**Pneumatic rotary vane actuator with arm, size 20**

**Who needs it and why**
- Builders of small assembly machines. They swing a blow or suction tube between two stations and want one ready unit for it.

**What it does**
- Swings 90 degrees, never less and at most 5 more. The shaft is level; the stations lie 21 degrees below level and 69 above.
- Gives 0.6 N m at 0.5 MPa.
- Swings the empty arm at 300 degrees a second (0.3 s a stroke), and 0.3 kg at the tool mouth within 1 s at 0.5 MPa.
- Each direction's speed is set by hand on the unit.
- With the air dumped, the arm may sink to the lower station.

**Air and loads**
- Filtered, oil-free air at 0.15 to 0.7 MPa; proof 1.05 MPa. The empty arm must move at 0.15 MPa.
- Shaft load: 25 N radial at the middle of the front flat, 20 N axial.

**Must fit**
- Machine plate up to 14 mm thick: 14 mm bore for an h9 pilot, three M4 on a 36 mm circle.
- Front shaft: 6 g6, 20 mm long, 10 mm flat.
- Switch unit behind: 14 mm boss, three M4 on a 36 mm circle, shaft 10 mm long with a 7 mm flat.
- 4 mm tubes to M5 ports.
- Tool mouth for 4 mm tube: 58 mm off the shaft axis, 98 mm ahead of the mounting face. It is fed through an M5 port, and its supply line must not swing about.

**Limits**
- Housing within 25 mm of the axis, 55 mm where the air connects.
- 160 mm long overall without tubes, 250 g.

**Business**
- 5,000 a year, at a factory cost of 45 euros complete.
- We are a pneumatics maker with machining, grinding, presswork and assembly. Regular suppliers cover castings, forgings, extrusions, sintered parts, plastics, rubber, fasteners, heat treatment and plating.

# The design

**What the stroke asks for**

The payload weighs 2.9 N and hangs 58 mm off the axis. That is 0.17 N m, or about 0.19 with the arm, and the stroke passes through level, where it counts in full. So the 0.6 N m rating sizes the drive.

Stopping is harder. The payload's inertia is 0.3 × 0.058² = 0.0010 kg m². Arriving at 300 degrees a second (5.2 rad/s) with the arm, it brings 0.015 J.

**One vane in a 28 mm bore**

I allow 0.1 N m for seal friction, so the air must give 0.7 N m at 0.5 MPa, or 1,400 mm³ of vane moment. The fixed 36 mm screw circle limits the bore. An M4 clearance hole there reaches in to a radius of 15.9 mm, and I want a sealing land inside it, so the bore is 28 mm. The hub must cover the shaft seals and becomes 12 mm. That leaves a vane 8 mm high at a mean radius of 10 mm. A length of 19 mm would give 19 × 8 × 10 = 1,520 mm³, hence 0.76 N m, or 0.66 after friction. But I estimate that the seals would hold 0.19 N m from rest, which would leave only 0.57 at the start. So the length is 21 mm: 21 × 8 × 10 = 1,680 mm³ gives 0.84 N m, hence 0.74 in motion and 0.84 − 0.21 = 0.63 from rest.

Two opposed vanes would do it in about 10 mm of length and cancel the side load on the shaft. They need a second stopper, more seal edges and cross passages through the hub. The brief has length to spare and little money, so one vane wins.

**Two die-cast halves and no gasket**

The housing is 42 mm across and parts at mid-length, so both bearings and both seals go in from the cavity. At 5,000 a year the cost aim favours A380 die castings over halves milled from bar. The pockets for the screw heads come free with the casting, and turning then has little metal to remove.

An O-ring in the joint fails on room, because the land between bore mouth and screw holes is 1.6 mm. Placed outside the screws, it would leave a gap from one chamber to the other. So the turned faces meet right up to the bore on a film of anaerobic sealant. A 38 mm register, which cuts across the screw holes outside the land, centres the halves, and the outer rims stay 0.05 mm apart so that the inner faces take the clamping.

Three M4 screws at 1 N m give about 1,250 N each, 3,750 N in all. Proof pressure on the bore pushes with 616 mm² × 1.05 MPa = 650 N.

**The shaft and its side load**

The vane and hub are one piece with the shaft, investment cast in 420 stainless, then turned, hardened and ground. Turning it from solid would take 25 mm bar for a 6 mm shaft, and a separate blade adds a joint in the load path. Cost decides again.

Stalled at 0.7 MPa, air pushes the rotor sideways with 0.7 × 21 × 20 = 294 N, 147 N a bearing. The 25 N shaft load adds 25 × 45 / 29 = 39 N in front. The 6 × 10 × 3 ball bearing there carries 186 N of its static 215.

**Rubber round the vane**

Nitrile is moulded onto the blade, with a thin lip leaning toward each chamber and 0.2 mm of squeeze. It runs on into a ring at each end of the hub, whose narrow ridge presses on the end wall, so air cannot slip round there. A rubber frame in the stopper closes the other side of the cavity against the polished hub. Each shaft end has a 7 × 1.8 O-ring, with a thin stainless ring between it and the bearing. The air brings no oil, so the seals are greased at assembly.

**Stopping inside the housing**

A bow-shaped acetal stopper has its middle between the ports. Rubber pads on the vane, 1.8 mm thick over the steel, land on its two heads. I estimate their stiffness at 51 N m a radian. With 0.93 N m of air and weight behind it, the blow peaks at 0.93 + √(0.93² + 2 × 51 × 0.015) = 2.5 N m, or 266 N at the pad's centre. Two hardened 3 mm pins, one close behind each stop face, keep the stopper from turning. They are pressed into the front half and slide into the rear one.

Of the blow, the air itself supplies 0.74 N m, so 1.75 N m passes through the shaft. At the tool mouth that is 30 N, 99 mm ahead of the front bearing, and it bends the 6 mm journal to 30 × 99 / 21 = 141 MPa. Torsion of 41 MPa raises that to 158, which hardened 420 carries once. But it reverses each stroke beside the collar's sharp corner, so fatigue isn't shown: the corner needs a radius, and the sum must follow.

**Reaching the stations**

A 14 mm plate leaves only 6 mm of shaft in front, too little to hold an arm. So a steel hub, 13.5 mm across, sits on the shaft and passes through the 14 mm plate bore with its screw sunk. The arm then goes onto the hub's spigot, 0.5 mm clear of the thickest plate. A tongue in a slot sets its angle and drives it, and two set screws hold it.

The arm is also the air pipe. Its inlet lies on the shaft axis, so the supply tube only twists. A straight bar along the axis would put that inlet at the far end, where a fitting and the tube's bend would stand some 30 mm out beyond the arm, in the way of the work. I crank the bar 16 mm sideways instead, and the inlet sits in the root, beside the long bar.

It is milled from 15 mm thick 6061-T6 and drilled in straight lines, with bought plugs in the open ends. A bought brass compression fitting forms the tool mouth.

**Air in, air out**

Two bought elbow speed controllers screw into M5 ports 50 degrees apart. They throttle the exhaust, which also holds back an arm that its own weight drives down. Their tube mouths face the rear and end short of the rear shaft's end. Air flows round the outside of the stopper to the vane. There are no cables.

**Assembly and service**

1. Into the front half go bearing, back-up ring, O-ring and the two pins, then the vane shaft, then the stopper with its seal.
2. The rear half, with its own bearing and rings, closes on the sealant. Three screws clamp it.
3. Three short screws fill the switch unit's threads, and the controllers follow.
4. The hub is locked on the shaft's flat. The unit then goes through the plate, and the plugged arm goes on.

Arm, fitting and controllers come off from outside. Opening the housing means cleaning the faces and sealing them afresh.

**Against the brief**

- Torque: 0.74 N m at 0.5 MPa by calculation once it moves and 0.84 − 0.21 = 0.63 from rest, to be tested. Before release the unit must show 0.6 N m from rest.
- Swing: 90 degrees at first touch, from 21 below level to 69 above. Pressed rubber and pin play add an estimated 1 to 3, to be tested. Tolerances of pads and stop faces can take some back and must be added up.
- Empty arm in 0.3 s: to be tested. I estimate 0.34 to 0.41 s with the needles one turn open, so they must open a little further.
- 0.3 kg within 1 s: an estimated 0.55 to 0.9 s at half a turn, to be tested.
- Speed set by hand, each way: met.
- Start at 0.15 MPa: the air gives 0.25 N m and breakaway under that pressure takes an estimated 0.16, enough for the empty arm; to be tested.
- Proof pressure: the clamping holds; tightness is to be tested.
- Shaft load: met, with 147 + 39 = 186 of 215 N at the worse bearing. The 20 N axial doesn't raise that static load, since 0.6 × 186 + 0.5 × 20 = 122 N is less.
- Interfaces: met, with pilot 14 h9, front shaft 6 g6, shaft ends 20 and 10 mm long with flats of 10 and 7, rear boss 14 and three M4 on 36 mm at each end.
- Tool mouth: met, 33 + 25 = 58 mm off the axis and 129 − 31 = 98 ahead. Its supply line stays on the axis, met.
- Room: 21 of 25 mm from the axis, 47 of 55 at the controllers with needles fully open, 146.5 of 160 mm long without tubes, met.
- Mass: an estimated 232 of 250 g, met by calculation.
- Cost: not costed, and to be quoted against the 45 euros before release; the die-cast halves and the cast shaft serve it.

The weak spots stay open. The bumpers have nothing in hand at full payload, so their life at 0.015 J must be worked out and tested; anything faster needs stops on the machine. At 0.15 MPa the unit cannot lift the payload. The front bearing's margin is small. The hub's single screw has a standard 2.5 mm point and sees about 1.75 N m / 1.25 mm = 1.4 kN at its edge in a full blow, which must be set against its preload and then needs a test.

design.py (build123d, millimetres) builds the pieces and their assembly, and ends with product, the parts list, where each made piece names the folder of its shop programs. Its other words: bodies: what moves as one, the first standing still; joins: how the copies of a body hold; joints: a tree, each at 0 in the pose drawn; after: joints that move first; holds_by: the pair that keeps a setting, or hand, or load; stops: copies that meet at the end of a range; order: each copy with the way it comes from, and how far; show: about six seconds of the product at work; stands: false if it is held, hung or bolted down; mounted: what a wall, door or bench holds; in_place: wound, tied or threaded where it sits; yearly: how many are made in a year; spec: the ratings, loads, sizes and flows of such a product; drives: what moves each axis; tools: tool points with their payload; tolerances: datums, sizes and fits that matter, by piece. Part 1 of 2:

FILE: design.py
"""Single-vane pneumatic rotary actuator, size 20, 90 degrees, with two speed controllers and a cranked arm."""

from collections import namedtuple
from math import cos, radians, sin, tan

from build123d import *


Thread = namedtuple("Thread", "d pitch")
M4, M5 = Thread(4, 0.7), Thread(5, 0.8)
M3_FINE, M8_FINE = Thread(3, 0.35), Thread(8, 1)
LEAD_IN = 0.3  # usual chamfer at the mouth of a bore or thread
TAP_ROOM = 1.6  # pitches of drilled hole under a tap
DRILL_POINT = 140

# Body halves. Z is the shaft, z = 0 the joint face, +X the middle between the ports.
BODY_D, BODY_L, SEAM_FROM_REAR = 42, 31, 16.5
HALF_L = BODY_L / 2  # the joint face lies in the middle, inside the rear half's rim
RIM_CHAMFER, SEAM_CHAMFER = 0.5, 0.2
REAR_BOSS_D, REAR_BOSS_H = 14, 1.5  # centres a switch unit
PILOT_D, PILOT_H, PILOT_LIMITS = 13.98, 4.5, (13.957, 14)  # mounting pilot 14 h9
BOSS_ROOT_R = 0.4
SHAFT_HOLE_D = 6.4
BOLT_R = 18
BODY_SCREW_ANGLES = (60, 180, 300)
MOUNT_ANGLES = (0, 120, 240)
BODY_SCREW_HOLE_D = 4.2
FRONT_THREAD_L, REAR_THREAD_L = 7, 7.2  # mounting threads M4
POCKET_W, POCKET_DEPTH, POCKET_DRAFT, POCKET_ROOT_R = 7.6, 4.5, 4.5, 0.4
POCKET_FLOOR = POCKET_DEPTH - HALF_L
PORT_ANGLE, PORT_FROM_REAR = 25, 9
PORT_Z = PORT_FROM_REAR - HALF_L
PORT_SEAT_R, PORT_SEAT_D = 20.3, 10
PORT_THREAD_L, PORT_DRILL_L = 4.1, 6.8  # port M5 x 0.8, drilled through beside the stopper seal
BORE_D, BORE_L, BORE_CORNER_R = 28, 21, 1.5  # vane cavity
MOUTH_L = 1  # each bore's lead-in; the two form a shallow vee, which a crown on both chamber seals fills
# The fine-turned joint faces are clamped right up to the bore, on a film of anaerobic flange sealant, with 1.6 of land inside each screw.
# The register that centres them lies outside that land, and the rims stay apart
REGISTER_D, REGISTER_PLAY, SEAM_GAP = 38, 0.03, 0.05
REGISTER_H = SEAM_FROM_REAR - HALF_L

# Bearings and shaft seals, from the cavity outward
RING_BORE, RING_CORD = 7, 1.8  # O-ring, squeezed by a ninth
GLAND_D, GLAND_L = 10.2, 2  # the bearing passes through it without touching
BACKUP_D, BACKUP_BORE, BACKUP_T = 10.1, 7.2, 0.5
BEARING_BORE, BEARING_D, BEARING_W = 6, 10, 3  # MR106ZZ, static rating 215 N; stalled at 7 bar under the full shaft load, the front one bears 186 N
BEARING_INNER_D, BEARING_SHIELD_BORE, BEARING_SHIELD_D, BEARING_EDGE = 7, 7.1, 9, 0.15
SEAT_D, END_PLAY = 9.998, 0.04  # seat 10 K7, which leaves the thin ring its clearance; play at each of the shaft's collars
SEAT_CORNER_R = 0.1  # no larger than the bearing's corner, so that the outer ring reaches its shoulder
SEAT_LIMITS, SHOULDER_BAND = (9.99, 10.005), 0.02  # K7; plus or minus on each shoulder that sets the end play
RELIEF_D, RELIEF_L = 8.6, 0.2
RING_Z, BACKUP_Z = (BORE_L + GLAND_L) / 2, BORE_L / 2 + GLAND_L
BEARING_Z = BACKUP_Z + BACKUP_T
BEARING_MID_Z, SEAT_Z = BEARING_Z + BEARING_W / 2, BEARING_Z + BEARING_W

# Vane shaft. The vane and both flats face +X.
SHAFT_D, SHAFT_LIMITS = 5.99, (5.988, 5.996)  # 6 g6
REAR_SHAFT_L = 10
FRONT_SHAFT_L = 20
SHAFT_REAR_Z, SHAFT_FRONT_Z = -HALF_L - REAR_SHAFT_L, HALF_L + FRONT_SHAFT_L
SHAFT_CHAMFER = 0.5
CENTRE_D, CENTRE_ANGLE, CENTRE_PILOT_D, CENTRE_DEPTH = 2.2, 60, 1, 2.3
FLAT_X, REAR_FLAT_L, FRONT_FLAT_L = 2.5, 7, 10
COLLAR_D = RING_BORE
HUB_D, HUB_L = 12, 18.2
BLADE_R, BLADE_L, BLADE_T, BLADE_CORNER_R = 12.4, 17.8, 3, 0.8

# Rubber on the vane and on both ends of the hub: NBR of 70 Shore A
SQUEEZE = 0.2  # 11 to 13% of the rubber's thickness
VANE_T, VANE_PLAY = 5, 0.6
LIP_ROOT_Y, LIP_ROOT_W, LIP_TIP_Y, LIP_LAND = 0.3, 0.9, 1.75, 0.25  # each lip leans toward its chamber: it bends, and the air presses it on
RIDGE_GROOVE_W, RIDGE_GROOVE_DEPTH = 1.2, 0.3  # leaves a narrow ridge on each end ring, too low for the air to fold it over
BUMPER_W, BUMPER_L, BUMPER_H = 6, 16, 0.8
BUMPER_R = BLADE_R - BUMPER_W / 2

# Stopper and its seal
SWING = 90
VANE_REST = 180 - SWING / 2
STOP_OFFSET = VANE_T / 2 + BUMPER_H  # each bumper just meets its stop face at the end of the swing; pressed rubber only adds to the angle
STOPPER_PLAY, STOPPER_END_PLAY, STOPPER_DRAFT = 0.2, 0.15, 0.6
STOPPER_WALL, STOPPER_BOW_T, STOPPER_ROOT_R = 1.5, 3, 0.6
STOPPER_HEAD_W, STOPPER_HOLE_D, STOPPER_LAND_L = 6.4, 3.05, 5  # each pin hole is straight in the middle and drafted beyond
PIN_D, PIN_L, PIN_CHAMFER, PIN_R, PIN_ANGLE = 3, 28, 0.5, 10, 95
PIN_ANGLES = (PIN_ANGLE, -PIN_ANGLE)
PIN_HOLE_D, PIN_HOLE_L = 2.99, (PIN_L - BORE_L) / 2  # in front the pins are pressed down to the floor of reamed holes 3 N7
PIN_SLIP_D, PIN_SLIP_L = 3.04, 4  # behind they slide into reamed holes that take their longest length
GROOVE_W, GROOVE_DEPTH, GROOVE_CORNER_R = 2, 2, 0.8
SEAL_T, SEAL_LAND, SEAL_GRIP = 1.5, 0.4, 0.15  # its window is tight on the groove's floor
CHAMBER_R, CHAMBER_W = (BORE_D + HUB_D) / 4, (BORE_D - HUB_D) / 2

# Screws in the rear pockets: M4 with heads of the next smaller size. The body screws take 1 N m: 1250 N each, 125 MPa under the head.
HEAD_D = 5.5
CAP_H, CAP_EDGE_R, CAP_SOCKET = 4, 0.5, 3
CAP_SOCKET_DEPTH, BODY_SCREW_L, BODY_SCREW_NECK = 2.2, 18, 0.8
BODY_SCREW_BLANK_D = 3.55  # the thread is rolled on this
PAN_H, PAN_EDGE_R, RECESS_D, RECESS_W, RECESS_DEPTH = 2.4, 1.1, 3.7, 0.9, 1.7
CROSS_SCREW_TURNS = (45, 0, 0)
CROSS_SCREW_L = 6

# Arm. Y is the shaft, y = 0 the root's near face; the tip points to -X.
ARM_START, ARM_DROP = 45.5, 21  # from the rear face; degrees below level at rest
ARM_T, ARM_W, CROSS_W = 15, 16, 15  # thickness; width of root and long bar; width of cross bar and tip
ROOT_L, ARM_L = 29, 91
CRANK, TIP_REACH, CRANK_CHAMFER = 16, 33, 4.5
CROSS_Y, TIP_Y = ROOT_L - CROSS_W / 2, ARM_L - CROSS_W / 2
SET_SCREW_Y = 8
SIDE_SET_SCREW_L, TOP_SET_SCREW_L = 6, 4
SOCKET_D, SOCKET_L = 9, 14
SLOT_W, SLOT_DEPTH = 10, 2  # takes the hub's tongue, which clocks and drives the arm
PASSAGE_D, ARM_PORT_L, FITTING_PORT_L, END_PLUG_PORT_L = 3, 5, 7.5, 9.5
TIP_PASSAGE_D = 5  # wide enough to stay open beside the end plug

# Hub between shaft and arm, whose set screws stand beyond the shaft's end; z = 0 where the arm seats
ARM_HUB_Y = ARM_START + SLOT_DEPTH
ARM_HUB_D, ARM_HUB_L = 13.5, 10  # with its sunk screw it passes the pilot's bore, in a plate up to 14 thick
ARM_HUB_BORE, ARM_HUB_BORE_L = 6, BODY_L + FRONT_SHAFT_L - ARM_HUB_Y + ARM_HUB_L  # its floor stops on the shaft's end
TONGUE_W, TONGUE_H = SLOT_W - 0.05, SLOT_DEPTH + 0.2
SPIGOT_D, SPIGOT_L, SIDE_FLAT, TOP_FLAT, SPIGOT_FLAT_L = SOCKET_D - 0.03, 11, 4, 3.5, 4.5
SPIGOT_FLAT_Z = SET_SCREW_Y - SLOT_DEPTH
HUB_SCREW_Z, HUB_SCREW_L = -3.5, 4  # its point stands on the shaft's flat
HUB_SCREW_ANGLE = VANE_REST + ARM_DROP

# Plugs of the arm's drillings
PLUG_AF, PLUG_H, PLUG_SLOT_W, PLUG_SLOT_DEPTH, PLUG_TURN = 7, 3.3, 1.5, 1.5, 30
GASKET_D, GASKET_T = 7.8, 0.5
STUD_L = 3.4  # M5 stud of plug and speed controller
END_PLUG_L, END_PLUG_AF, END_PLUG_SOCKET_DEPTH = 8, 4, 4  # DIN 906

# Compression fitting for 4 mm tube. Z points out of the arm.
TUBE_D, TUBE_WAY_D = 4, 4.2
FITTING_STUD_L = 6
FITTING_HEX_Z, FITTING_HEX_H, FITTING_AF, FITTING_L = 5.5, 4.5, 10, 20
NUT_Z, NUT_CONE_L, NUT_L, NUT_AF, NUT_NECK_D, NUT_TURN = 14, 3, 11, 12, 9.5, 25
FERRULE_D, FERRULE_L, FERRULE_CONE_L, TUBE_STOP_Z = 6, 5, 1.8, 14

# Speed controller. Z is the stem, z = 0 the port's seat; the tube goes in from +X.
ELBOW_D, ELBOW_FROM, ELBOW_TO, SWIVEL = 9.6, 1.5, 12.5, 9
FOOT_D, FOOT_FROM = 9.1, 0.7
TUBE_Z, TUBE_BOSS_D, TUBE_NECK_D, TUBE_BOSS_FROM, TUBE_BOSS_TO = 8.9, 9.4, 7, 3.5, 15.3
TUBE_TAPER_L, TUBE_BLEND_R = 3.5, 8
BUTTON_D, BUTTON_T, BUTTON_X, BUTTON_EDGE_R = 8.9, 1.3, 17.5, 0.5
STEM_AF, STEM_TOP, STEM_TURN = 8, 15.5, 15
LOCK_D, LOCK_H, LOCK_NECK_D, LOCK_NECK_H, LOCK_RECESS_D, LOCK_TEETH = 8, 2.5, 4.8, 1.6, 5.8, 36
KNOB_D, KNOB_H, KNOB_Z, KNOB_EDGE_R = 5.3, 4, 20.2, 0.6
KNOB_FLUTES, FLUTE_R, FLUTE_DEPTH, KNURL_DEPTH = 12, 0.4, 0.3, 0.25
# Inside it
ELBOW_BORE, STEM_D, STEM_WAIST_D, STEM_BORE = 7.4, 7.3, 5.2, 2.2
STEM_RING_BORE, STEM_RING_CORD, STEM_RING_Z, STEM_GROOVE_W = 5.8, 1, (2.2, 11.3), 1.4
WAIST_FROM, WAIST_TO, CROSS_HOLE_D, CROSS_HOLE_Z = 3.3, 10.2, 1.5, (4.1, 8.6)
CHECK_BORE, CHECK_Z, CHECK_H, CHECK_LAND_D, LIP_BITE = 4.4, 5.3, 1.8, 6.2, 0.25
NEEDLE_SEAT_D, NEEDLE_SEAT_Z, NEEDLE_SEAT_L = 1.5, 6.6, 1
NEEDLE_D, NEEDLE_BORE, NEEDLE_THREAD_Z, LOCK_RECESS_L = 3.3, 3.4, 13.5, 1.8
NEEDLE_TAPER, NEEDLE_TAPER_L, NEEDLE_POINT_L = 2, 1.9, 0.5  # degrees a side: a turn opens 0.058 mm2, of which 0.043 is effective
NEEDLE_TURNS, NEEDLE_OPEN = 8, 1
NEEDLE_LIFT = NEEDLE_OPEN * M3_FINE.pitch
NEEDLE_RING_BORE, NEEDLE_RING_CORD, NEEDLE_RING_Z = 2.3, 0.7, 9.9 + NEEDLE_LIFT
TUBE_SEAL_D, TUBE_SEAL_X, GRIP_X, COLLET_X, COLLET_D, SLEEVE_D, TUBE_PORT_D = 7, 7, 9.2, 11.8, 7.8, 5.6, 2.4

AXIS_H = 26.2
WORKING_BAR, TOP_BAR, PROOF_BAR = 5, 7, 10.5
# Lips (0.1 N/mm), ridges (0.4), stopper seal (1.0) and O-rings (0.5) press with a moment of 0.45 N m at rest and 0.7 at 5 bar. On lithium
# grease NLGI 2 for pneumatics they slide at a coefficient of 0.15; at 0.3 they break away with 0.14 N m, and 1.5 bar gives 0.25.
SEAL_FRICTION = 0.1  # N m
STROKE = 0.3  # seconds with the arm; a bare shaft with open needles takes 0.03
STOP_BLOW = 2.5  # N m: 0.015 J into a bumper of 51 N m a radian, on top of the air's torque and the payload's weight

UP = (Align.CENTER, Align.CENTER, Align.MIN)
DOWN = (Align.CENTER, Align.CENTER, Align.MAX)


def core_d(thread):
    return thread.d - thread.pitch


def point_h(d, angle=DRILL_POINT):
    return d / 2 / tan(radians(angle / 2))


def polar(r, angle):
    return r * cos(radians(angle)), r * sin(radians(angle))


def on_circle(r, angles, z, facing=1):
    """Places on a face at z that looks up (1) or down (-1)."""
    return [Location((*polar(r, a), z), (0 if facing > 0 else 180, 0, 0)) for a in angles]


def radial(r, angle, z):
    """A place whose Z points away from the axis and whose X points to the rear."""
    return Rot(0, 0, angle) * Location((r, 0, z), (0, 90, 0))


def half_section(*points):
    """The (r, z) outline of a round piece."""
    with BuildSketch(Plane.XZ) as outline:
        Polygon(*points, align=None)
    return outline.sketch


def drilled(d, depth, lead_in=0):
    """A blind hole down from z = 0 that ends in the drill's point."""
    mouth = [(d / 2 + lead_in, 0), (d / 2, -lead_in)] if lead_in else [(d / 2, 0)]
    with BuildPart() as hole:
        revolve(half_section((0, 0), *mouth, (d / 2, -depth), (0, -depth - point_h(d))), Axis.Z)
    return hole.part


def flat_bottomed(d, depth):
    """A reamed hole down from z = 0 with a lead-in and a flat floor."""
    with BuildPart() as hole:
        revolve(half_section((0, 0), (d / 2 + LEAD_IN, 0), (d / 2, -LEAD_IN), (d / 2, -depth), (0, -depth)), Axis.Z)
    return hole.part


def tapped(thread, depth):
    """A blind tapped hole down from z = 0."""
    with BuildPart() as hole:
        add(drilled(core_d(thread), depth + TAP_ROOM * thread.pitch))
        Cylinder(thread.d / 2, depth, align=DOWN)
        Cone(thread.d / 2, thread.d / 2 + LEAD_IN, LEAD_IN, align=DOWN)
    return hole.part


def stud(thread, length):
    """A male thread down from z = 0 with a chamfered tip."""
    r, tip = thread.d / 2, 0.6 * thread.pitch
    with BuildPart() as shank:
        revolve(half_section((0, 0), (r, 0), (r, tip - length), (r - tip, -length), (0, -length)), Axis.Z)
    return shank.part


def hexagon(af, height):
    """A hexagon up from z = 0 with its corners turned off at 30 degrees."""
    r, edge = af / 2, af / 10 * tan(radians(30))
    with BuildPart() as prism:
        with BuildSketch():
            RegularPolygon(r, 6, major_radius=False)
        extrude(amount=height)
        revolve(half_section((0, 0), (0.98 * r, 0), (1.18 * r, edge), (1.18 * r, height - edge), (0.98 * r, height), (0, height)), Axis.Z, mode=Mode.INTERSECT)
    return prism.part


def cavity(side):
    """Half of the vane cavity with gland, bearing seat and shaft hole; side is 1 in front, -1 behind."""
    bore, wall, gland, seat, through = BORE_D / 2, BORE_L / 2, GLAND_D / 2, SEAT_D / 2, SHAFT_FRONT_Z
    points = [(0, 0), (bore + LEAD_IN, 0), (bore, MOUTH_L), (bore, wall), (gland + LEAD_IN, wall), (gland, wall + 2 * LEAD_IN), (gland, BEARING_Z),
              (seat, BEARING_Z + LEAD_IN), (seat, SEAT_Z), (RELIEF_D / 2, SEAT_Z), (RELIEF_D / 2, SEAT_Z + RELIEF_L), (SHAFT_HOLE_D / 2, SEAT_Z + RELIEF_L),
              (SHAFT_HOLE_D / 2, through), (0, through)]
    with BuildSketch(Plane.XZ) as outline:
        Polygon(*[(r, side * z) for r, z in points], align=None)
        fillet(outline.vertices().sort_by_distance((bore, side * wall, 0))[0], BORE_CORNER_R)
        fillet(outline.vertices().sort_by_distance((seat, side * SEAT_Z, 0))[0], SEAT_CORNER_R)
    return outline.sketch


def register(side):
    """The (r, depth) corners from a half's joint face out to its seam: a spigot in front, a rim round it behind."""
    if side > 0:
        r, seam = (REGISTER_D - REGISTER_PLAY) / 2, REGISTER_H + SEAM_GAP
        return [(r - LEAD_IN, 0), (r, LEAD_IN), (r, seam)]
    r, seam = REGISTER_D / 2, -REGISTER_H
    return [(r, 0), (r, seam + SEAM_CHAMFER), (r + SEAM_CHAMFER, seam)]


def outside(boss_d, boss_h, side):
    """The turned outline of a body half from the joint face to its boss."""
    r, boss, top, seam = BODY_D / 2, boss_d / 2, HALF_L + boss_h, register(side)[-1][1]
    points = [(0, 0), *register(side), (r - SEAM_CHAMFER, seam), (r, seam + SEAM_CHAMFER), (r, HALF_L - RIM_CHAMFER), (r - RIM_CHAMFER, HALF_L), (boss, HALF_L),
              (boss, top - LEAD_IN), (boss - LEAD_IN, top), (0, top)]
    with BuildSketch(Plane.XZ) as outline:
        Polygon(*[(x, side * z) for x, z in points], align=None)
        fillet(outline.vertices().sort_by_distance((boss, side * HALF_L, 0))[0], BOSS_ROOT_R)
    return outline.sketch


def screw_pocket():
    """A cast pocket, open to the rim, on the +X side of the rear face."""
    with BuildPart() as pocket:
        with BuildSketch(Plane.XY.offset(POCKET_FLOOR)):
            with Locations((BOLT_R + POCKET_W / 2, 0)):
                SlotCenterToCenter(POCKET_W, POCKET_W)
        extrude(amount=-POCKET_DEPTH - REAR_BOSS_H, taper=-POCKET_DRAFT)
        fillet(pocket.faces().sort_by(Axis.Z)[-1].edges(), POCKET_ROOT_R)
    return pocket.part


def make_rear_body():
    with BuildPart() as body:
        revolve(outside(REAR_BOSS_D, REAR_BOSS_H, -1), Axis.Z)
        revolve(cavity(-1), Axis.Z, mode=Mode.SUBTRACT)
        with PolarLocations(0, len(BODY_SCREW_ANGLES + MOUNT_ANGLES)):
            add(screw_pocket(), mode=Mode.SUBTRACT)
        with Locations(*on_circle(BOLT_R, BODY_SCREW_ANGLES, POCKET_FLOOR)):
            Hole(BODY_SCREW_HOLE_D / 2, BODY_L)
        with Locations(*on_circle(BOLT_R, MOUNT_ANGLES, POCKET_FLOOR, -1)):
            add(tapped(M4, REAR_THREAD_L), mode=Mode.SUBTRACT)
        with Locations(*on_circle(PIN_R, PIN_ANGLES, -BORE_L / 2)):
            add(flat_bottomed(PIN_SLIP_D, PIN_SLIP_L), mode=Mode.SUBTRACT)
        with Locations(*[radial(PORT_SEAT_R, a, PORT_Z) for a in (PORT_ANGLE, -PORT_ANGLE)]):
            Cylinder(PORT_SEAT_D / 2, BODY_D / 2 - BOLT_R, align=UP, mode=Mode.SUBTRACT)
            Cone(M5.d / 2, M5.d / 2 + LEAD_IN, LEAD_IN, align=DOWN, mode=Mode.SUBTRACT)
            Cylinder(M5.d / 2, PORT_THREAD_L, align=DOWN, mode=Mode.SUBTRACT)
            Cylinder(core_d(M5) / 2, PORT_DRILL_L, align=DOWN, mode=Mode.SUBTRACT)
    return body.part


def make_front_body():
    with BuildPart() as body:
        revolve(outside(PILOT_D, PILOT_H, 1), Axis.Z)
        revolve(cavity(1), Axis.Z, mode=Mode.SUBTRACT)
        with Locations(*on_circle(BOLT_R, BODY_SCREW_ANGLES, HALF_L)):
            CounterSinkHole(M4.d / 2, M4.d / 2 + LEAD_IN, counter_sink_angle=90)
        with Locations(*on_circle(BOLT_R, MOUNT_ANGLES, HALF_L)):
            add(tapped(M4, FRONT_THREAD_L), mode=Mode.SUBTRACT)
        with Locations(*on_circle(PIN_R, PIN_ANGLES, BORE_L / 2, -1)):
            add(flat_bottomed(PIN_HOLE_D, PIN_HOLE_L), mode=Mode.SUBTRACT)
    return body.part


def vane_blade():
    with BuildPart() as blade:
        with BuildSketch(Plane.XZ) as outline:
            Rectangle(BLADE_R, BLADE_L, align=(Align.MIN, Align.CENTER))
            fillet(outline.vertices().group_by(Axis.X)[-1], BLADE_CORNER_R)
        extrude(amount=BLADE_T / 2, both=True)
    return blade.part


def shaft_side(end):
    """The (r, z) corners of one side of the vane shaft, from its end in to the hub."""
    r, collar, shoulder = SHAFT_D / 2, COLLAR_D / 2, BEARING_Z - END_PLAY
    return [(r - SHAFT_CHAMFER, end), (r, end - SHAFT_CHAMFER), (r, shoulder), (collar - SEAM_CHAMFER, shoulder), (collar, shoulder - 2 * SEAM_CHAMFER),
            (collar, HUB_L / 2), (HUB_D / 2, HUB_L / 2)]


def make_vane_shaft():
    rear = [(r, -z) for r, z in shaft_side(-SHAFT_REAR_Z)]
    with BuildPart() as shaft:
        revolve(half_section((0, SHAFT_FRONT_Z), *shaft_side(SHAFT_FRONT_Z), *rear[::-1], (0, SHAFT_REAR_Z)), Axis.Z)
        add(vane_blade())
        with Locations((FLAT_X, 0, SHAFT_FRONT_Z)):
            Box(SHAFT_D, SHAFT_D, FRONT_FLAT_L, align=(Align.MIN, Align.CENTER, Align.MAX), mode=Mode.SUBTRACT)
        with Locations((FLAT_X, 0, SHAFT_REAR_Z)):
            Box(SHAFT_D, SHAFT_D, REAR_FLAT_L, align=(Align.MIN, Align.CENTER, Align.MIN), mode=Mode.SUBTRACT)
        with Locations(Location((0, 0, SHAFT_FRONT_Z)), Location((0, 0, SHAFT_REAR_Z), (180, 0, 0))):
            add(drilled(CENTRE_PILOT_D, CENTRE_DEPTH), mode=Mode.SUBTRACT)
            Cone(0, CENTRE_D / 2, point_h(CENTRE_D, CENTRE_ANGLE), align=DOWN, mode=Mode.SUBTRACT)
    return shaft.part


def chamber_section(grow, inner_r, y=0):
    """The section of the air chamber at y from inner_r outward, grown into its walls, with the crown that fills the bores' lead-ins."""
    r, high = BORE_D / 2 + grow, BORE_L / 2 + grow
    with BuildSketch(Plane.XZ.offset(-y)) as outline:
        Polygon((inner_r, -high), (r, -high), (r, -MOUTH_L), (r + LEAD_IN, 0), (r, MOUTH_L), (r, high), (inner_r, high), align=None)
        fillet([outline.vertices().sort_by_distance((r, z, 0))[0] for z in (high, -high)], BORE_CORNER_R + grow)
    return outline.sketch


def vane_lip():
    """The lip on the vane's +Y side, set back by as much as the bore curves in over its tip."""
    inner, crest, root = GLAND_D / 2, LIP_TIP_Y - LIP_LAND, -VANE_PLAY
    with BuildPart() as lip:
        loft([chamber_section(grow, inner, y) for grow, y in ((root, LIP_ROOT_Y), (SQUEEZE, crest), (SQUEEZE, LIP_TIP_Y))], ruled=True)
        loft([chamber_section(grow, 0, y) for grow, y in ((root, LIP_ROOT_Y + LIP_ROOT_W), (SQUEEZE - LIP_LAND, LIP_TIP_Y))], ruled=True, mode=Mode.SUBTRACT)
    return Pos(-crest ** 2 / BORE_D, 0, 0) * lip.part


def make_vane_seal():
    """The ridges of its two end rings press on the end walls round the glands and join the vane's lips to the stopper seal, so no air gets round the hub."""
    wall, ridge = BORE_L / 2, HUB_D / 2 - LIP_LAND
    with BuildPart() as rubber:
        add(vane_lip())
        mirror(about=Plane.XZ)
        Cylinder(HUB_D / 2, BORE_L + 2 * SQUEEZE)
        extrude(chamber_section(-VANE_PLAY, GLAND_D / 2), amount=VANE_T / 2, both=True)
        with BuildSketch(Plane.XZ):
            with Locations((BUMPER_R, 0)):
                RectangleRounded(BUMPER_W, BUMPER_L, BUMPER_W / 4)
        extrude(amount=STOP_OFFSET, both=True)
        recess = [(0, wall), (ridge - RIDGE_GROOVE_W, wall), (ridge - 0.7 * RIDGE_GROOVE_W, wall - RIDGE_GROOVE_DEPTH),
                  (ridge - 0.3 * RIDGE_GROOVE_W, wall - RIDGE_GROOVE_DEPTH), (ridge, wall + SQUEEZE), (0, wall + SQUEEZE)]
        for side in (1, -1):
            revolve(half_section(*[(r, side * z) for r, z in recess]), Axis.Z, mode=Mode.SUBTRACT)
        add(vane_blade(), mode=Mode.SUBTRACT)
        Cylinder(HUB_D / 2, HUB_L, mode=Mode.SUBTRACT)
        Hole(COLLAR_D / 2)
    return rubber.part


def stopper_section(gap, end_gap, inner_corner_r, outer_corner_r):
    """A section in XZ that stands back from the chamber's walls and is drafted from z = 0."""
    inner, outer, high = HUB_D / 2 + gap, BORE_D / 2 - gap, BORE_L / 2 - end_gap
    lean = high * tan(radians(STOPPER_DRAFT))
    with BuildSketch(Plane.XZ) as outline:
        Polygon((inner, 0), (inner + lean, -high), (outer - lean, -high), (outer, 0), (outer - lean, high), (inner + lean, high), align=None)
        for x, radius in ((inner, inner_corner_r), (outer, outer_corner_r)):
            fillet([outline.vertices().sort_by_distance((x, z, 0))[0] for z in (high, -high)], radius)
    return outline.sketch


def make_stopper():
    """A bow parted at z = 0, with the seal's groove round its middle and a pin close behind each stop face; air flows round it to the vane."""
    r, land, high = STOPPER_HOLE_D / 2, STOPPER_LAND_L / 2, BORE_L / 2 - STOPPER_END_PLAY
    mouth = r + (high - land) * tan(radians(STOPPER_DRAFT))
    hole = [(0, high), (mouth + LEAD_IN, high), (mouth, high - LEAD_IN), (r, land)]
    with BuildPart() as block:
        with BuildSketch() as plan:
            SlotArc(Edge.make_circle(PIN_R, start_angle=0, end_angle=PIN_ANGLE), STOPPER_BOW_T)
            SlotArc(Edge.make_circle(PIN_R, start_angle=PIN_ANGLE, end_angle=VANE_REST), STOPPER_HEAD_W)
            with Locations(Rot(0, 0, VANE_REST) * Pos(0, -STOP_OFFSET)):
                Rectangle(BORE_D, BORE_D, align=(Align.MIN, Align.MIN), mode=Mode.SUBTRACT)  # stop face
            with Locations((CHAMBER_R, GROOVE_W / 2)):
                Rectangle(BORE_D, BORE_D, align=(Align.CENTER, Align.MAX), mode=Mode.SUBTRACT)
                Rectangle(CHAMBER_W + STOPPER_WALL, STOPPER_WALL, align=(Align.CENTER, Align.MIN))  # groove wall
            fillet([v for v in plan.vertices() if abs(abs(Vector(v).length - PIN_R) - STOPPER_BOW_T / 2) < 0.01], STOPPER_ROOT_R)
        extrude(amount=BORE_L / 2)
        draft(block.faces().sort_by(Axis.Z)[1:-1], Plane.XY, STOPPER_DRAFT)
        mirror(about=Plane.XY)
        revolve(stopper_section(STOPPER_PLAY, STOPPER_END_PLAY, LEAD_IN, BORE_CORNER_R).rotate(Axis.Z, -90), Axis.Z, mode=Mode.INTERSECT)
        with Locations(polar(PIN_R, PIN_ANGLE)):
            add(revolve(half_section(*hole, *[(x, -z) for x, z in hole[::-1]]), Axis.Z, mode=Mode.PRIVATE), mode=Mode.SUBTRACT)
        mirror(about=Plane.XZ)
        extrude(stopper_section(GROOVE_DEPTH, GROOVE_DEPTH, GROOVE_CORNER_R, GROOVE_CORNER_R), amount=(GROOVE_W + STOPPER_WALL) / 2, both=True)  # groove floor
    return block.part


def make_stopper_seal():
    """Its flanks run up to a narrow land; the inner corners are broken, to ride over the vane's end rings."""
    flank, window = (SEAL_T - SEAL_LAND) / 2, GROOVE_DEPTH + SEAL_GRIP
    rows = [(SQUEEZE - flank, -SEAL_T / 2), (SQUEEZE, -SEAL_LAND / 2), (SQUEEZE, SEAL_LAND / 2), (SQUEEZE - flank, SEAL_T / 2)]
    with BuildPart() as seal:
        loft([chamber_section(grow, HUB_D / 2 - grow, y) for grow, y in rows], ruled=True)
        with BuildSketch(Plane.XZ):
            with Locations((CHAMBER_R, 0)):
                RectangleRounded(CHAMBER_W - 2 * window, BORE_L - 2 * window, GROOVE_CORNER_R - SEAL_GRIP)
            with Locations(*[(HUB_D / 2 - SQUEEZE, side * (BORE_L / 2 + SQUEEZE)) for side in (1, -1)]):
                RegularPolygon(LEAD_IN, 4)
        extrude(amount=SEAL_T, both=True, mode=Mode.SUBTRACT)
    return seal.part


def washer(bore, d, thickness):
    with BuildPart() as ring:
        with BuildSketch():
            Circle(d / 2)
            Circle(bore / 2, mode=Mode.SUBTRACT)
        extrude(amount=thickness)
    return ring.part


def o_ring(bore, cord):
    with BuildPart() as ring:
        Torus((bore + cord) / 2, cord / 2)
    return ring.part


def make_back_up_ring():
    return washer(BACKUP_BORE, BACKUP_D, BACKUP_T)


def make_shaft_o_ring():
    return o_ring(RING_BORE, RING_CORD)


def make_bearing_inner_ring():
    with BuildPart() as ring:
        add(washer(BEARING_BORE, BEARING_INNER_D, BEARING_W))
        chamfer(ring.edges().filter_by(GeomType.CIRCLE).sort_by(SortBy.RADIUS)[:2], BEARING_EDGE)
    return ring.part


def make_bearing_outer_ring():
    with BuildPart() as ring:
        add(washer(BEARING_SHIELD_D, BEARING_D, BEARING_W))
        chamfer(ring.edges().filter_by(GeomType.CIRCLE).sort_by(SortBy.RADIUS)[-2:], BEARING_EDGE)
        with Locations((0, 0, BEARING_EDGE)):
            add(washer(BEARING_SHIELD_BORE, BEARING_SHIELD_D, BEARING_W - 2 * BEARING_EDGE))
    return ring.part


def make_stopper_pin():
    with BuildPart() as pin:
        r, tip = PIN_D / 2, PIN_D / 2 - PIN_CHAMFER * tan(radians(15))
        revolve(half_section((0, 0), (tip, 0), (r, PIN_CHAMFER), (r, PIN_L - PIN_CHAMFER), (tip, PIN_L), (0, PIN_L)), Axis.Z)
    return pin.part


def make_body_screw():
    with BuildPart() as screw:
        Cylinder(HEAD_D / 2, CAP_H, align=UP)
        fillet(screw.faces().sort_by(Axis.Z)[-1].edges(), CAP_EDGE_R)
        Cylinder(BODY_SCREW_BLANK_D / 2, BODY_SCREW_NECK, align=DOWN)
        fillet([e for e in screw.edges().filter_by(GeomType.CIRCLE).filter_by_position(Axis.Z, 0, 0) if e.radius < M4.d / 2], SEAM_CHAMFER)
        with Locations((0, 0, -BODY_SCREW_NECK)):
            add(stud(M4, BODY_SCREW_L - BODY_SCREW_NECK))
        with BuildSketch(Plane.XY.offset(CAP_H)):
            RegularPolygon(CAP_SOCKET / 2, 6, major_radius=False)
        extrude(amount=-CAP_SOCKET_DEPTH, mode=Mode.SUBTRACT)
    return screw.part


def make_cross_screw():
    with BuildPart() as screw:
        Cylinder(HEAD_D / 2, PAN_H, align=UP)
        fillet(screw.faces().sort_by(Axis.Z)[-1].edges(), PAN_EDGE_R)
        add(stud(M4, CROSS_SCREW_L))
        for plane in (Plane.XZ, Plane.YZ):
            with BuildSketch(plane):
                Polygon((-RECESS_D / 2, PAN_H), (-RECESS_W, PAN_H - RECESS_DEPTH), (RECESS_W, PAN_H - RECESS_DEPTH), (RECESS_D / 2, PAN_H), align=None)
            extrude(amount=RECESS_W / 2, both=True, mode=Mode.SUBTRACT)
        with BuildSketch(Plane.XY.offset(PAN_H)):
            RegularPolygon(1.5 * RECESS_W, 4)
        extrude(amount=-RECESS_DEPTH, taper=10, mode=Mode.SUBTRACT)
    return screw.part


def socket_screw(thread, length, af, depth):
    """A headless screw down from z = 0."""
    with BuildPart() as screw:
        add(stud(thread, length))
        chamfer(screw.faces().sort_by(Axis.Z)[-1].edges(), LEAD_IN)
        with BuildSketch():
            RegularPolygon(af / 2, 6, major_radius=False)
        extrude(amount=-depth, mode=Mode.SUBTRACT)
    return screw.part


def set_screw(thread, length):
    return socket_screw(thread, length, thread.d / 2, 0.4 * length)


def make_hub_set_screw():
    return set_screw(M4, HUB_SCREW_L)


def make_side_set_screw():
    return set_screw(M4, SIDE_SET_SCREW_L)


def make_top_set_screw():
    return set_screw(M4, TOP_SET_SCREW_L)


def make_end_plug():
    return socket_screw(M8_FINE, END_PLUG_L, END_PLUG_AF, END_PLUG_SOCKET_DEPTH)


def make_arm_hub():
    with BuildPart() as hub:
        Cylinder(ARM_HUB_D / 2, ARM_HUB_L, align=DOWN)
        chamfer(hub.edges().filter_by(GeomType.CIRCLE), LEAD_IN)
        Cylinder(SPIGOT_D / 2, SPIGOT_L, align=UP)
        chamfer(hub.faces().sort_by(Axis.Z)[-1].edges(), RIM_CHAMFER)
        with Locations(Location((0, 0, -ARM_HUB_L), (180, 0, 0))):
            add(flat_bottomed(ARM_HUB_BORE, ARM_HUB_BORE_L), mode=Mode.SUBTRACT)
        with Locations(*[radial(TONGUE_W / 2, angle, 0) for angle in (90, -90)]):
            Box(2 * TONGUE_H, ARM_HUB_D, ARM_HUB_D, align=UP, mode=Mode.SUBTRACT)
        with Locations(radial(SIDE_FLAT, 0, SPIGOT_FLAT_Z), radial(TOP_FLAT, -90, SPIGOT_FLAT_Z)):
            Box(SPIGOT_FLAT_L, SPIGOT_D, SPIGOT_D, align=UP, mode=Mode.SUBTRACT)
        with Locations(radial(0, HUB_SCREW_ANGLE, HUB_SCREW_Z)):
            Cylinder(M4.d / 2, ARM_HUB_D, align=UP, mode=Mode.SUBTRACT)
    return hub.part


# The arm's openings, Z pointing out of the metal
ARM_SOCKET = Location((0, SLOT_DEPTH, 0), (90, 0, 0))
ARM_INLET = Location((0, ROOT_L, 0), (-90, 0, 0))
ARM_END = Location((-CRANK, ARM_L, 0), (-90, 0, 0))
ARM_PLUG = Location((ARM_W / 2, CROSS_Y, 0), (0, 90, 0))
ARM_OUTLET = Location((-TIP_REACH, TIP_Y, 0), (0, -90, 0))
ARM_SIDE_SCREW = Location((ARM_W / 2, SET_SCREW_Y, 0), (0, 90, 0))
ARM_TOP_SCREW = Location((0, SET_SCREW_Y, ARM_T / 2))
LONG_DRILL_L = ARM_L - CROSS_Y + PASSAGE_D / 2


def make_arm():
    half, inner, outer = ARM_W / 2, ARM_W / 2 - CRANK, -ARM_W / 2 - CRANK
    with BuildPart() as arm:
        with BuildSketch() as outline:
            Polygon((-half, 0), (half, 0), (half, ROOT_L), (inner, ROOT_L), (inner, ARM_L), (-TIP_REACH, ARM_L), (-TIP_REACH, ARM_L - CROSS_W),
                    (outer, ARM_L - CROSS_W), (outer, ROOT_L - CROSS_W), (-half, ROOT_L - CROSS_W), align=None)
            chamfer(outline.vertices().sort_by_distance((outer, ROOT_L - CROSS_W, 0))[0], CRANK_CHAMFER)
        extrude(amount=ARM_T / 2, both=True)
        with BuildSketch(Plane.YZ):
            side = [(0, SLOT_W / 2 + LEAD_IN), (LEAD_IN, SLOT_W / 2), (SLOT_DEPTH, SLOT_W / 2)]
            Polygon(*side, *[(y, -z) for y, z in side[::-1]], align=None)
        extrude(amount=half, both=True, mode=Mode.SUBTRACT)
        with Locations(ARM_SOCKET):
            add(drilled(SOCKET_D, SOCKET_L - SLOT_DEPTH, LEAD_IN), mode=Mode.SUBTRACT)
        with Locations(ARM_SIDE_SCREW, ARM_TOP_SCREW):
            Cylinder(M4.d / 2, half, align=DOWN, mode=Mode.SUBTRACT)
            Cone(M4.d / 2, M4.d / 2 + SEAM_CHAMFER, SEAM_CHAMFER, align=DOWN, mode=Mode.SUBTRACT)
        with Locations(ARM_INLET, ARM_PLUG):  # inlet M5 x 0.8 on the axis
            add(tapped(M5, ARM_PORT_L), mode=Mode.SUBTRACT)
        with Locations(ARM_PLUG):
            add(drilled(PASSAGE_D, half + CRANK), mode=Mode.SUBTRACT)
        with Locations(ARM_END):
            add(tapped(M8_FINE, END_PLUG_PORT_L), mode=Mode.SUBTRACT)
            add(drilled(core_d(M8_FINE), LONG_DRILL_L), mode=Mode.SUBTRACT)
        with Locations(ARM_OUTLET):
            add(tapped(M8_FINE, FITTING_PORT_L), mode=Mode.SUBTRACT)
            add(drilled(TIP_PASSAGE_D, TIP_REACH - CRANK), mode=Mode.SUBTRACT)
    return arm.part


def make_gasket():
    return washer(M5.d, GASKET_D, GASKET_T)


def make_slotted_plug():
    with BuildPart() as plug:
        add(hexagon(PLUG_AF, PLUG_H))
        add(stud(M5, STUD_L + GASKET_T))
        with Locations((0, 0, PLUG_H)):
            Box(PLUG_SLOT_W, 2 * PLUG_AF, PLUG_SLOT_DEPTH, align=DOWN, mode=Mode.SUBTRACT)
    return plug.part


def make_fitting_body():
    with BuildPart() as body:
        with Locations((0, 0, FITTING_L)):
            add(stud(M8_FINE, FITTING_L + FITTING_STUD_L))
        with Locations((0, 0, FITTING_HEX_Z)):
            add(hexagon(FITTING_AF, FITTING_HEX_H))
        with Locations((0, 0, FITTING_L)):
            CounterBoreHole(PASSAGE_D / 2, TUBE_WAY_D / 2, FITTING_L - TUBE_STOP_Z)
            Cone(TUBE_WAY_D / 2 + 0.1, FERRULE_D / 2, FERRULE_CONE_L, align=DOWN, mode=Mode.SUBTRACT)
    return body.part


def make_ferrule():
    r, tip = FERRULE_D / 2, TUBE_WAY_D / 2 + 0.1
    with BuildPart() as ferrule:
        revolve(half_section((TUBE_WAY_D / 2, 0), (tip, 0), (r, FERRULE_CONE_L), (r, FERRULE_L - FERRULE_CONE_L), (tip, FERRULE_L), (TUBE_WAY_D / 2, FERRULE_L)), Axis.Z)
    return ferrule.part


def make_fitting_nut():
    seat = FITTING_L - NUT_Z + FERRULE_L - 2 * FERRULE_CONE_L
    with BuildPart() as nut:
        Cone(NUT_NECK_D / 2, 0.97 * NUT_AF / 2, NUT_CONE_L, align=UP)
        with Locations((0, 0, NUT_CONE_L)):
            add(hexagon(NUT_AF, NUT_L - NUT_CONE_L))
        revolve(half_section((NUT_NECK_D / 2, NUT_L), (NUT_AF, NUT_L), (NUT_AF, NUT_L - NUT_CONE_L * 1.5)), Axis.Z, mode=Mode.SUBTRACT)
        revolve(half_section((0, 0), (M8_FINE.d / 2, 0), (M8_FINE.d / 2, seat), (FERRULE_D / 2, seat), (TUBE_WAY_D / 2 + 0.1, seat + FERRULE_CONE_L),
                             (TUBE_WAY_D / 2 + 0.1, NUT_L), (0, NUT_L)), Axis.Z, mode=Mode.SUBTRACT)
    return nut.part


def make_controller_stem():
    land = (STEM_GROOVE_W - STEM_RING_CORD) / 2
    with BuildPart() as stem:
        with Locations((0, 0, GASKET_T)):
            add(stud(M5, STUD_L))
            Cylinder(STEM_D / 2, ELBOW_TO - GASKET_T, align=UP)
        with Locations((0, 0, ELBOW_TO)):
            add(hexagon(STEM_AF, STEM_TOP - ELBOW_TO))
        with Locations(*[(0, 0, z - STEM_GROOVE_W / 2) for z in STEM_RING_Z]):
            add(washer(STEM_RING_BORE, ELBOW_D, STEM_GROOVE_W), mode=Mode.SUBTRACT)
        with Locations((0, 0, WAIST_FROM)):
            add(washer(STEM_WAIST_D, ELBOW_D, WAIST_TO - WAIST_FROM), mode=Mode.SUBTRACT)
        with Locations((0, 0, CHECK_Z - 2 * land)):
            Cylinder(CHECK_LAND_D / 2, CHECK_H + 4 * land, align=UP)
        with Locations((0, 0, CHECK_Z)):
            add(washer(CHECK_BORE, ELBOW_D, CHECK_H), mode=Mode.SUBTRACT)
        below = NEEDLE_SEAT_Z - NEEDLE_SEAT_L
        revolve(half_section((0, -STUD_L), (STEM_BORE / 2, -STUD_L), (STEM_BORE / 2, below), (NEEDLE_SEAT_D / 2, below), (NEEDLE_SEAT_D / 2, NEEDLE_SEAT_Z),
                             (NEEDLE_BORE / 2, NEEDLE_SEAT_Z), (NEEDLE_BORE / 2, NEEDLE_THREAD_Z), (M3_FINE.d / 2, NEEDLE_THREAD_Z), (M3_FINE.d / 2, STEM_TOP),
                             (0, STEM_TOP)), Axis.Z, mode=Mode.SUBTRACT)
        with Locations(*[radial(0, 0, z) for z in CROSS_HOLE_Z]):
            Cylinder(CROSS_HOLE_D / 2, ELBOW_D, mode=Mode.SUBTRACT)
    return stem.part


TUBE_AXIS = radial(0, 0, TUBE_Z)


def make_controller_elbow():
    neck, boss = TUBE_NECK_D / 2, TUBE_BOSS_D / 2
    with BuildPart() as elbow:
        with Locations((0, 0, ELBOW_FROM)):
            Cylinder(ELBOW_D / 2, ELBOW_TO - ELBOW_FROM, align=UP)
        fillet(elbow.edges().filter_by(GeomType.CIRCLE), SEAM_CHAMFER)
        with Locations((0, 0, FOOT_FROM)):
            Cylinder(FOOT_D / 2, ELBOW_FROM - FOOT_FROM, align=UP)
        with BuildSketch(Plane.XY.offset(TUBE_Z)) as outline:
            Polygon((0, 0), (0, neck), (TUBE_BOSS_FROM, neck), (TUBE_BOSS_FROM + TUBE_TAPER_L, boss), (TUBE_BOSS_TO, boss), (TUBE_BOSS_TO, 0), align=None)
            fillet(outline.vertices().group_by(Axis.Y)[-1].sort_by(Axis.X)[0], TUBE_BLEND_R)
            fillet(outline.vertices().group_by(Axis.Y)[-1].sort_by(Axis.X)[-1], LEAD_IN)
        revolve(axis=Axis((0, 0, TUBE_Z), (1, 0, 0)))
        Hole(ELBOW_BORE / 2)
        with Locations(TUBE_AXIS):
            Cylinder(TUBE_PORT_D / 2, TUBE_BOSS_TO, align=UP, mode=Mode.SUBTRACT)
        for d, x in ((TUBE_WAY_D, ELBOW_D / 2), (TUBE_SEAL_D, TUBE_SEAL_X), (COLLET_D, GRIP_X)):
            with Locations(TUBE_AXIS * Pos(0, 0, x)):
                Cylinder(d / 2, TUBE_BOSS_TO, align=UP, mode=Mode.SUBTRACT)
    return elbow.part


def make_stem_o_ring():
    return o_ring(STEM_RING_BORE, STEM_RING_CORD)


def make_needle_o_ring():
    return o_ring(NEEDLE_RING_BORE, NEEDLE_RING_CORD)


def make_check_seal():
    """Its lip points to the port: supply air folds it, exhaust spreads it and must pass the needle."""
    inner, heel, lip = CHECK_BORE / 2, CHECK_LAND_D / 2, ELBOW_BORE / 2 + LIP_BITE
    with BuildPart() as seal:
        revolve(half_section((inner, 0), (inner + 0.4, 0), (inner + 0.5, 0.6 * CHECK_H), (lip - 0.6, 0), (lip, 0), (lip, 0.3), (heel + 0.1, CHECK_H), (inner, CHECK_H)), Axis.Z)
    return seal.part


def make_needle():
    """Its fine taper meters the first five turns, its cone shuts the seat, and its shoulder keeps it from being screwed out."""
    shut, r, thread = NEEDLE_SEAT_Z + NEEDLE_LIFT, NEEDLE_SEAT_D / 2, M3_FINE.d / 2
    shoulder = NEEDLE_THREAD_Z - (NEEDLE_TURNS - NEEDLE_OPEN) * M3_FINE.pitch
    tip = shut - NEEDLE_TAPER_L - NEEDLE_POINT_L
    with BuildPart() as needle:
        revolve(half_section((0, tip), (r / 3, tip), (r - NEEDLE_TAPER_L * tan(radians(NEEDLE_TAPER)), tip + NEEDLE_POINT_L), (r, shut), (r + 0.15, shut + 0.4),
                             (NEEDLE_D / 2, shut + 0.4), (NEEDLE_D / 2, shoulder), (thread, shoulder), (thread, KNOB_Z + KNOB_H / 2), (0, KNOB_Z + KNOB_H / 2)), Axis.Z)
        with Locations((0, 0, NEEDLE_RING_Z - 0.7 * NEEDLE_RING_CORD)):
            add(washer(NEEDLE_RING_BORE, NEEDLE_BORE, 1.4 * NEEDLE_RING_CORD), mode=Mode.SUBTRACT)
    return needle.part


def make_needle_knob():
    with BuildPart() as knob:
        Cylinder(KNOB_D / 2, KNOB_H, align=UP)
        fillet(knob.faces().sort_by(Axis.Z)[-1].edges(), KNOB_EDGE_R)
        with PolarLocations(KNOB_D / 2 + FLUTE_R - FLUTE_DEPTH, KNOB_FLUTES):
            Cylinder(FLUTE_R, KNOB_H, align=UP, mode=Mode.SUBTRACT)
        Cylinder(M3_FINE.d / 2, KNOB_H / 2, align=UP, mode=Mode.SUBTRACT)
    return knob.part


def make_lock_nut():
    with BuildPart() as nut:
        with Locations((0, 0, LOCK_NECK_H)):
            Cylinder(LOCK_D / 2, LOCK_H, align=UP)
        chamfer(nut.edges().filter_by(GeomType.CIRCLE), LEAD_IN)
        with BuildSketch():
            with PolarLocations(LOCK_D / 2, LOCK_TEETH):
                RegularPolygon(KNURL_DEPTH, 4)
        extrude(amount=LOCK_NECK_H + LOCK_H, mode=Mode.SUBTRACT)
        Cylinder(LOCK_NECK_D / 2, LOCK_NECK_H, align=UP)
        with Locations((0, 0, LOCK_NECK_H + LOCK_H)):
            Cone(LOCK_RECESS_D / 2 - 0.15, LOCK_RECESS_D / 2, LOCK_RECESS_L, align=DOWN, mode=Mode.SUBTRACT)
            Hole(M3_FINE.d / 2)
    return nut.part


def make_tube_seal():
    length, r = GRIP_X - TUBE_SEAL_X + LIP_BITE, TUBE_SEAL_D / 2
    with BuildPart() as seal:
        revolve(half_section((TUBE_D / 2 - 0.2, 0), (r, 0), (r + LIP_BITE, length / 4), (r + LIP_BITE, length / 2), (r, length), (TUBE_WAY_D / 2 + 0.3, length), (TUBE_D / 2 - 0.2, length / 4)), Axis.Z)
    return seal.part


def make_grip_ring():
    """Sprung teeth that lean inward and bite the tube, on a floor that backs the tube seal."""
    length, r, bite, sheet = COLLET_X - GRIP_X, COLLET_D / 2, TUBE_D / 2 - 0.1, 0.2
    with BuildPart() as ring:
        revolve(half_section((r, 0), (r, length), (r - 3 * sheet, length), (bite, length / 4), (bite + sheet, length / 4 - sheet), (r - 2.5 * sheet, length - sheet),
                             (r - sheet, length - sheet), (r - sheet, 0)), Axis.Z)
        with PolarLocations(TUBE_D / 2, 6):
            Box(TUBE_D / 2, 2 * sheet, length, align=UP, mode=Mode.SUBTRACT)
        add(washer(TUBE_WAY_D + 2 * sheet, COLLET_D, sheet))
    return ring.part


def make_collet():
    """Pressed into the elbow; its lip keeps the release button."""
    length = TUBE_BOSS_TO - COLLET_X
    with BuildPart() as collet:
        add(washer(SLEEVE_D + 0.1, COLLET_D, length))
        Cylinder(SLEEVE_D / 2 + 0.4, length / 3, align=UP, mode=Mode.SUBTRACT)
    return collet.part


def make_release_button():
    length, bore, r = BUTTON_X - COLLET_X, TUBE_WAY_D / 2, SLEEVE_D / 2
    barb = (TUBE_BOSS_TO - COLLET_X) / 3
    with BuildPart() as button:
        revolve(half_section((bore, 0), (bore + 0.3, 0), (r + 0.3, barb), (r, barb), (r, length - BUTTON_T), (BUTTON_D / 2, length - BUTTON_T),
                             (BUTTON_D / 2, length), (bore, length)), Axis.Z)
        mouth, rim = button.faces().sort_by(Axis.Z)[-1].edges().sort_by(SortBy.RADIUS)
        fillet(rim, BUTTON_EDGE_R)
        fillet(mouth, SEAM_CHAMFER)
    return button.part

# Places in the product: the shaft lies along y, the rear face on y = 0.
BODY = Location((0, HALF_L, AXIS_H), (-90, 0, 0))
ROTOR = BODY * Rot(0, 0, VANE_REST)
ARM = Location((0, ARM_START, AXIS_H), (0, -ARM_DROP, 0))
ARM_HUB = ARM * Pos(0, SLOT_DEPTH, 0) * Rot(-90, 0, 0)
ENDS = [BODY, BODY * Rot(180, 0, 0)]  # front, rear
PORTS = [BODY * radial(PORT_SEAT_R, a, PORT_Z) for a in (-PORT_ANGLE, PORT_ANGLE)]  # upper, lower
ELBOWS = [port * Rot(0, 0, turn) for port, turn in zip(PORTS, (SWIVEL, -SWIVEL))]
TUBES = [elbow * TUBE_AXIS for elbow in ELBOWS]
FITTING = ARM * ARM_OUTLET
PLUG = ARM * ARM_PLUG
HUB_SCREW = ARM_HUB * radial(FLAT_X + HUB_SCREW_L, HUB_SCREW_ANGLE, HUB_SCREW_Z)
SIDE_SCREW = ARM * ARM_SIDE_SCREW * Pos(0, 0, SIDE_FLAT + SIDE_SET_SCREW_L - ARM_W / 2)
TOP_SCREW = ARM * ARM_TOP_SCREW * Pos(0, 0, TOP_FLAT + TOP_SET_SCREW_L - ARM_T / 2)

if __name__ == "__main__":
    pin, body_screw, cross_screw = make_stopper_pin(), make_body_screw(), make_cross_screw()
    outer_ring, inner_ring, back_up_ring, shaft_ring = make_bearing_outer_ring(), make_bearing_inner_ring(), make_back_up_ring(), make_shaft_o_ring()
    gasket, stem, elbow, stem_ring, check_seal = make_gasket(), make_controller_stem(), make_controller_elbow(), make_stem_o_ring(), make_check_seal()
    needle, needle_ring, knob, lock_nut = make_needle(), make_needle_o_ring(), make_needle_knob(), make_lock_nut()
    tube_seal, grip_ring, collet, button = make_tube_seal(), make_grip_ring(), make_collet(), make_release_button()
    assembly = Compound(children=[
        BODY * make_front_body(),  # Front body-1
        BODY * make_rear_body(),  # Rear body-1
        ROTOR * make_vane_shaft(),  # Vane shaft-1
        ROTOR * make_vane_seal(),  # Vane seal-1
        BODY * make_stopper(),  # Stopper-1
        BODY * make_stopper_seal(),  # Stopper seal-1
        *[BODY * place * pin for place in on_circle(PIN_R, PIN_ANGLES, -PIN_L / 2)],  # Stopper pin
        *[end * Pos(0, 0, BEARING_Z) * outer_ring for end in ENDS],  # Bearing outer ring
        *[end * Pos(0, 0, BEARING_Z) * inner_ring for end in ENDS],  # Bearing inner ring
        *[end * Pos(0, 0, BACKUP_Z) * back_up_ring for end in ENDS],  # Back-up ring
        *[end * Pos(0, 0, RING_Z) * shaft_ring for end in ENDS],  # Shaft O-ring
        *[BODY * place * body_screw for place in on_circle(BOLT_R, BODY_SCREW_ANGLES, POCKET_FLOOR, -1)],  # Body screw
        *[BODY * place * Rot(0, 0, turn) * cross_screw for place, turn in zip(on_circle(BOLT_R, MOUNT_ANGLES, POCKET_FLOOR, -1), CROSS_SCREW_TURNS)],  # Cross screw
        *[port * gasket for port in PORTS],  # Controller gasket
        *[port * Rot(0, 0, turn) * stem for port, turn in zip(PORTS, (-STEM_TURN, STEM_TURN))],  # Controller stem
        *[place * elbow for place in ELBOWS],  # Controller elbow
        *[port * Pos(0, 0, z) * stem_ring for port in PORTS for z in STEM_RING_Z],  # Stem O-ring
        *[port * Pos(0, 0, CHECK_Z) * check_seal for port in PORTS],  # Check seal
        *[port * needle for port in PORTS],  # Needle
        *[port * Pos(0, 0, NEEDLE_RING_Z) * needle_ring for port in PORTS],  # Needle O-ring
        *[port * Pos(0, 0, KNOB_Z) * knob for port in PORTS],  # Needle knob
        *[port * Pos(0, 0, STEM_TOP) * lock_nut for port in PORTS],  # Lock nut
        *[tube * Pos(0, 0, TUBE_SEAL_X) * tube_seal for tube in TUBES],  # Tube seal
        *[tube * Pos(0, 0, GRIP_X) * grip_ring for tube in TUBES],  # Grip ring
        *[tube * Pos(0, 0, COLLET_X) * collet for tube in TUBES],  # Collet
        *[tube * Pos(0, 0, COLLET_X) * button for tube in TUBES],  # Release button
        ARM_HUB * make_arm_hub(),  # Arm hub-1
        HUB_SCREW * make_hub_set_screw(),  # Hub set screw-1
        ARM * make_arm(),  # Arm-1
        SIDE_SCREW * make_side_set_screw(),  # Side set screw-1
        TOP_SCREW * make_top_set_screw(),  # Top set screw-1
        PLUG * gasket,  # Plug gasket-1
        PLUG * Pos(0, 0, GASKET_T) * Rot(0, 0, -PLUG_TURN) * make_slotted_plug(),  # Slotted plug-1
        ARM * ARM_END * make_end_plug(),  # End plug-1
        FITTING * make_fitting_body(),  # Fitting body-1
        FITTING * Pos(0, 0, FITTING_L - FERRULE_CONE_L) * make_ferrule(),  # Ferrule-1
        FITTING * Pos(0, 0, NUT_Z) * Rot(0, 0, NUT_TURN) * make_fitting_nut(),  # Fitting nut-1
    ])


def spot(place, x=0, y=0, z=0):
    return [round(v, 3) for v in (place * Pos(x, y, z)).position]


def way(place):
    return [round(v, 6) for v in Plane(place).z_dir]


def thread_of(thread, male, start, end, at=(0, 0)):
    return {"male": male, "d": thread.d, "pitch": thread.pitch, "from": [*at, start], "to": [*at, end]}


def fit(d, limits, z):
    """A diameter on the shaft's axis that is held between two limits."""
    return {"at": [-d / 2, 0, z], "size": [round(limit - d, 3) for limit in limits]}


def shoulder_at(r, z):
    return {"at": [-r, 0, z], "place": SHOULDER_BAND}


def seat_limits(side):
    """A half's bearing seat, and its shoulder from the joint face."""
    return [fit(SEAT_D, SEAT_LIMITS, side * BEARING_MID_Z), shoulder_at((SEAT_D + RELIEF_D) / 4, side * SEAT_Z)]


def journal_limits(side):
    """A journal of the shaft, and its collar."""
    return [fit(SHAFT_D, SHAFT_LIMITS, side * BEARING_MID_Z), shoulder_at(SHAFT_D / 2 + BEARING_EDGE, side * (BEARING_Z - END_PLAY))]


def torque(bar):
    """N m at the shaft: pressure on the vane, less seal friction."""
    return round(bar / 10 * BORE_L * CHAMBER_W * CHAMBER_R / 1000 - SEAL_FRICTION, 2)


BEARING = "ball bearing MR106ZZ 6 x 10 x 3"
CONTROLLER = "pneumatic speed controller valve, M5 elbow, 4 mm tube, meter-out, 10 bar"
COMPRESSION_FITTING = "compression fitting M8x1 taper, 4 mm tube, straight, brass"
BLANKING_PLUG = "blanking plug M5, slotted hexagon head, with gasket"
CONTROLLER_PARTS = ["Controller gasket", "Controller stem", "Controller elbow", "Check seal", "Needle", "Needle O-ring", "Needle knob", "Lock nut",
                    "Tube seal", "Grip ring", "Collet", "Release button"]
PINS = [f"Stopper pin-{n + 1}" for n in range(len(PIN_ANGLES))]
SIDES = {1: "upper", 2: "lower"}
NEEDLE_SHUT, NEEDLE_WIDE = 360 * NEEDLE_OPEN, 360 * (NEEDLE_TURNS - NEEDLE_OPEN)
FORE, AFT = [0, 1, 0], [0, -1, 0]

product = {
    "name": "Pneumatic rotary vane actuator, size 20, 90 degrees, with cranked arm",
    "yearly": 5000,
    "pieces": {
        "Front body": {"folder": "front_body", "material": "aluminium A380", "finish": "aluminium",
                       "threads": [thread_of(M4, False, 0, HALF_L, polar(BOLT_R, a)) for a in BODY_SCREW_ANGLES]},
        "Rear body": {"folder": "rear_body", "material": "aluminium A380", "finish": "aluminium"},
        "Vane shaft": {"folder": "vane_shaft", "material": "stainless steel 420", "finish": "stainless steel"},
        "Vane seal": {"folder": "vane_seal", "material": "rubber NBR", "finish": "black rubber"},
        "Stopper": {"folder": "stopper", "material": "acetal (POM)", "finish": "white plastic"},
        "Stopper seal": {"folder": "stopper_seal", "material": "rubber NBR", "finish": "black rubber"},
        "Back-up ring": {"folder": "back_up_ring", "material": "stainless steel 304", "finish": "stainless steel"},
        "Body screw": {"folder": "body_screw", "material": "alloy steel 42CrMo4", "finish": "nickel", "threads": [thread_of(M4, True, -BODY_SCREW_NECK, -BODY_SCREW_L)]},
        "Arm hub": {"folder": "arm_hub", "material": "alloy steel 42CrMo4", "finish": "blackened steel"},
        "Arm": {"folder": "arm", "material": "aluminium 6061-T6", "finish": "#b4b2a4 anodised aluminium"},
        "Stopper pin": {"bought": f"dowel pin ISO8734 {PIN_D} m6 x {PIN_L}, hardened and ground", "material": "bearing steel 100Cr6", "finish": "steel", "grams": 1.5},
        "Bearing outer ring": {"bought": BEARING, "material": "bearing steel 100Cr6", "finish": "steel", "grams": 0.55},
        "Bearing inner ring": {"bought": BEARING, "material": "bearing steel 100Cr6", "finish": "steel", "grams": 0.2},
        "Shaft O-ring": {"bought": f"ORING {RING_BORE}x{RING_CORD}", "material": "rubber NBR"},
        "Cross screw": {"bought": "small pan head screw M4x6, cross recess, head 5.5", "material": "steel", "finish": "nickel", "grams": 0.9,
                        "threads": [thread_of(M4, True, 0, -CROSS_SCREW_L)]},
        "Hub set screw": {"bought": f"ISO4026 M4x{HUB_SCREW_L}", "finish": "blackened steel"},
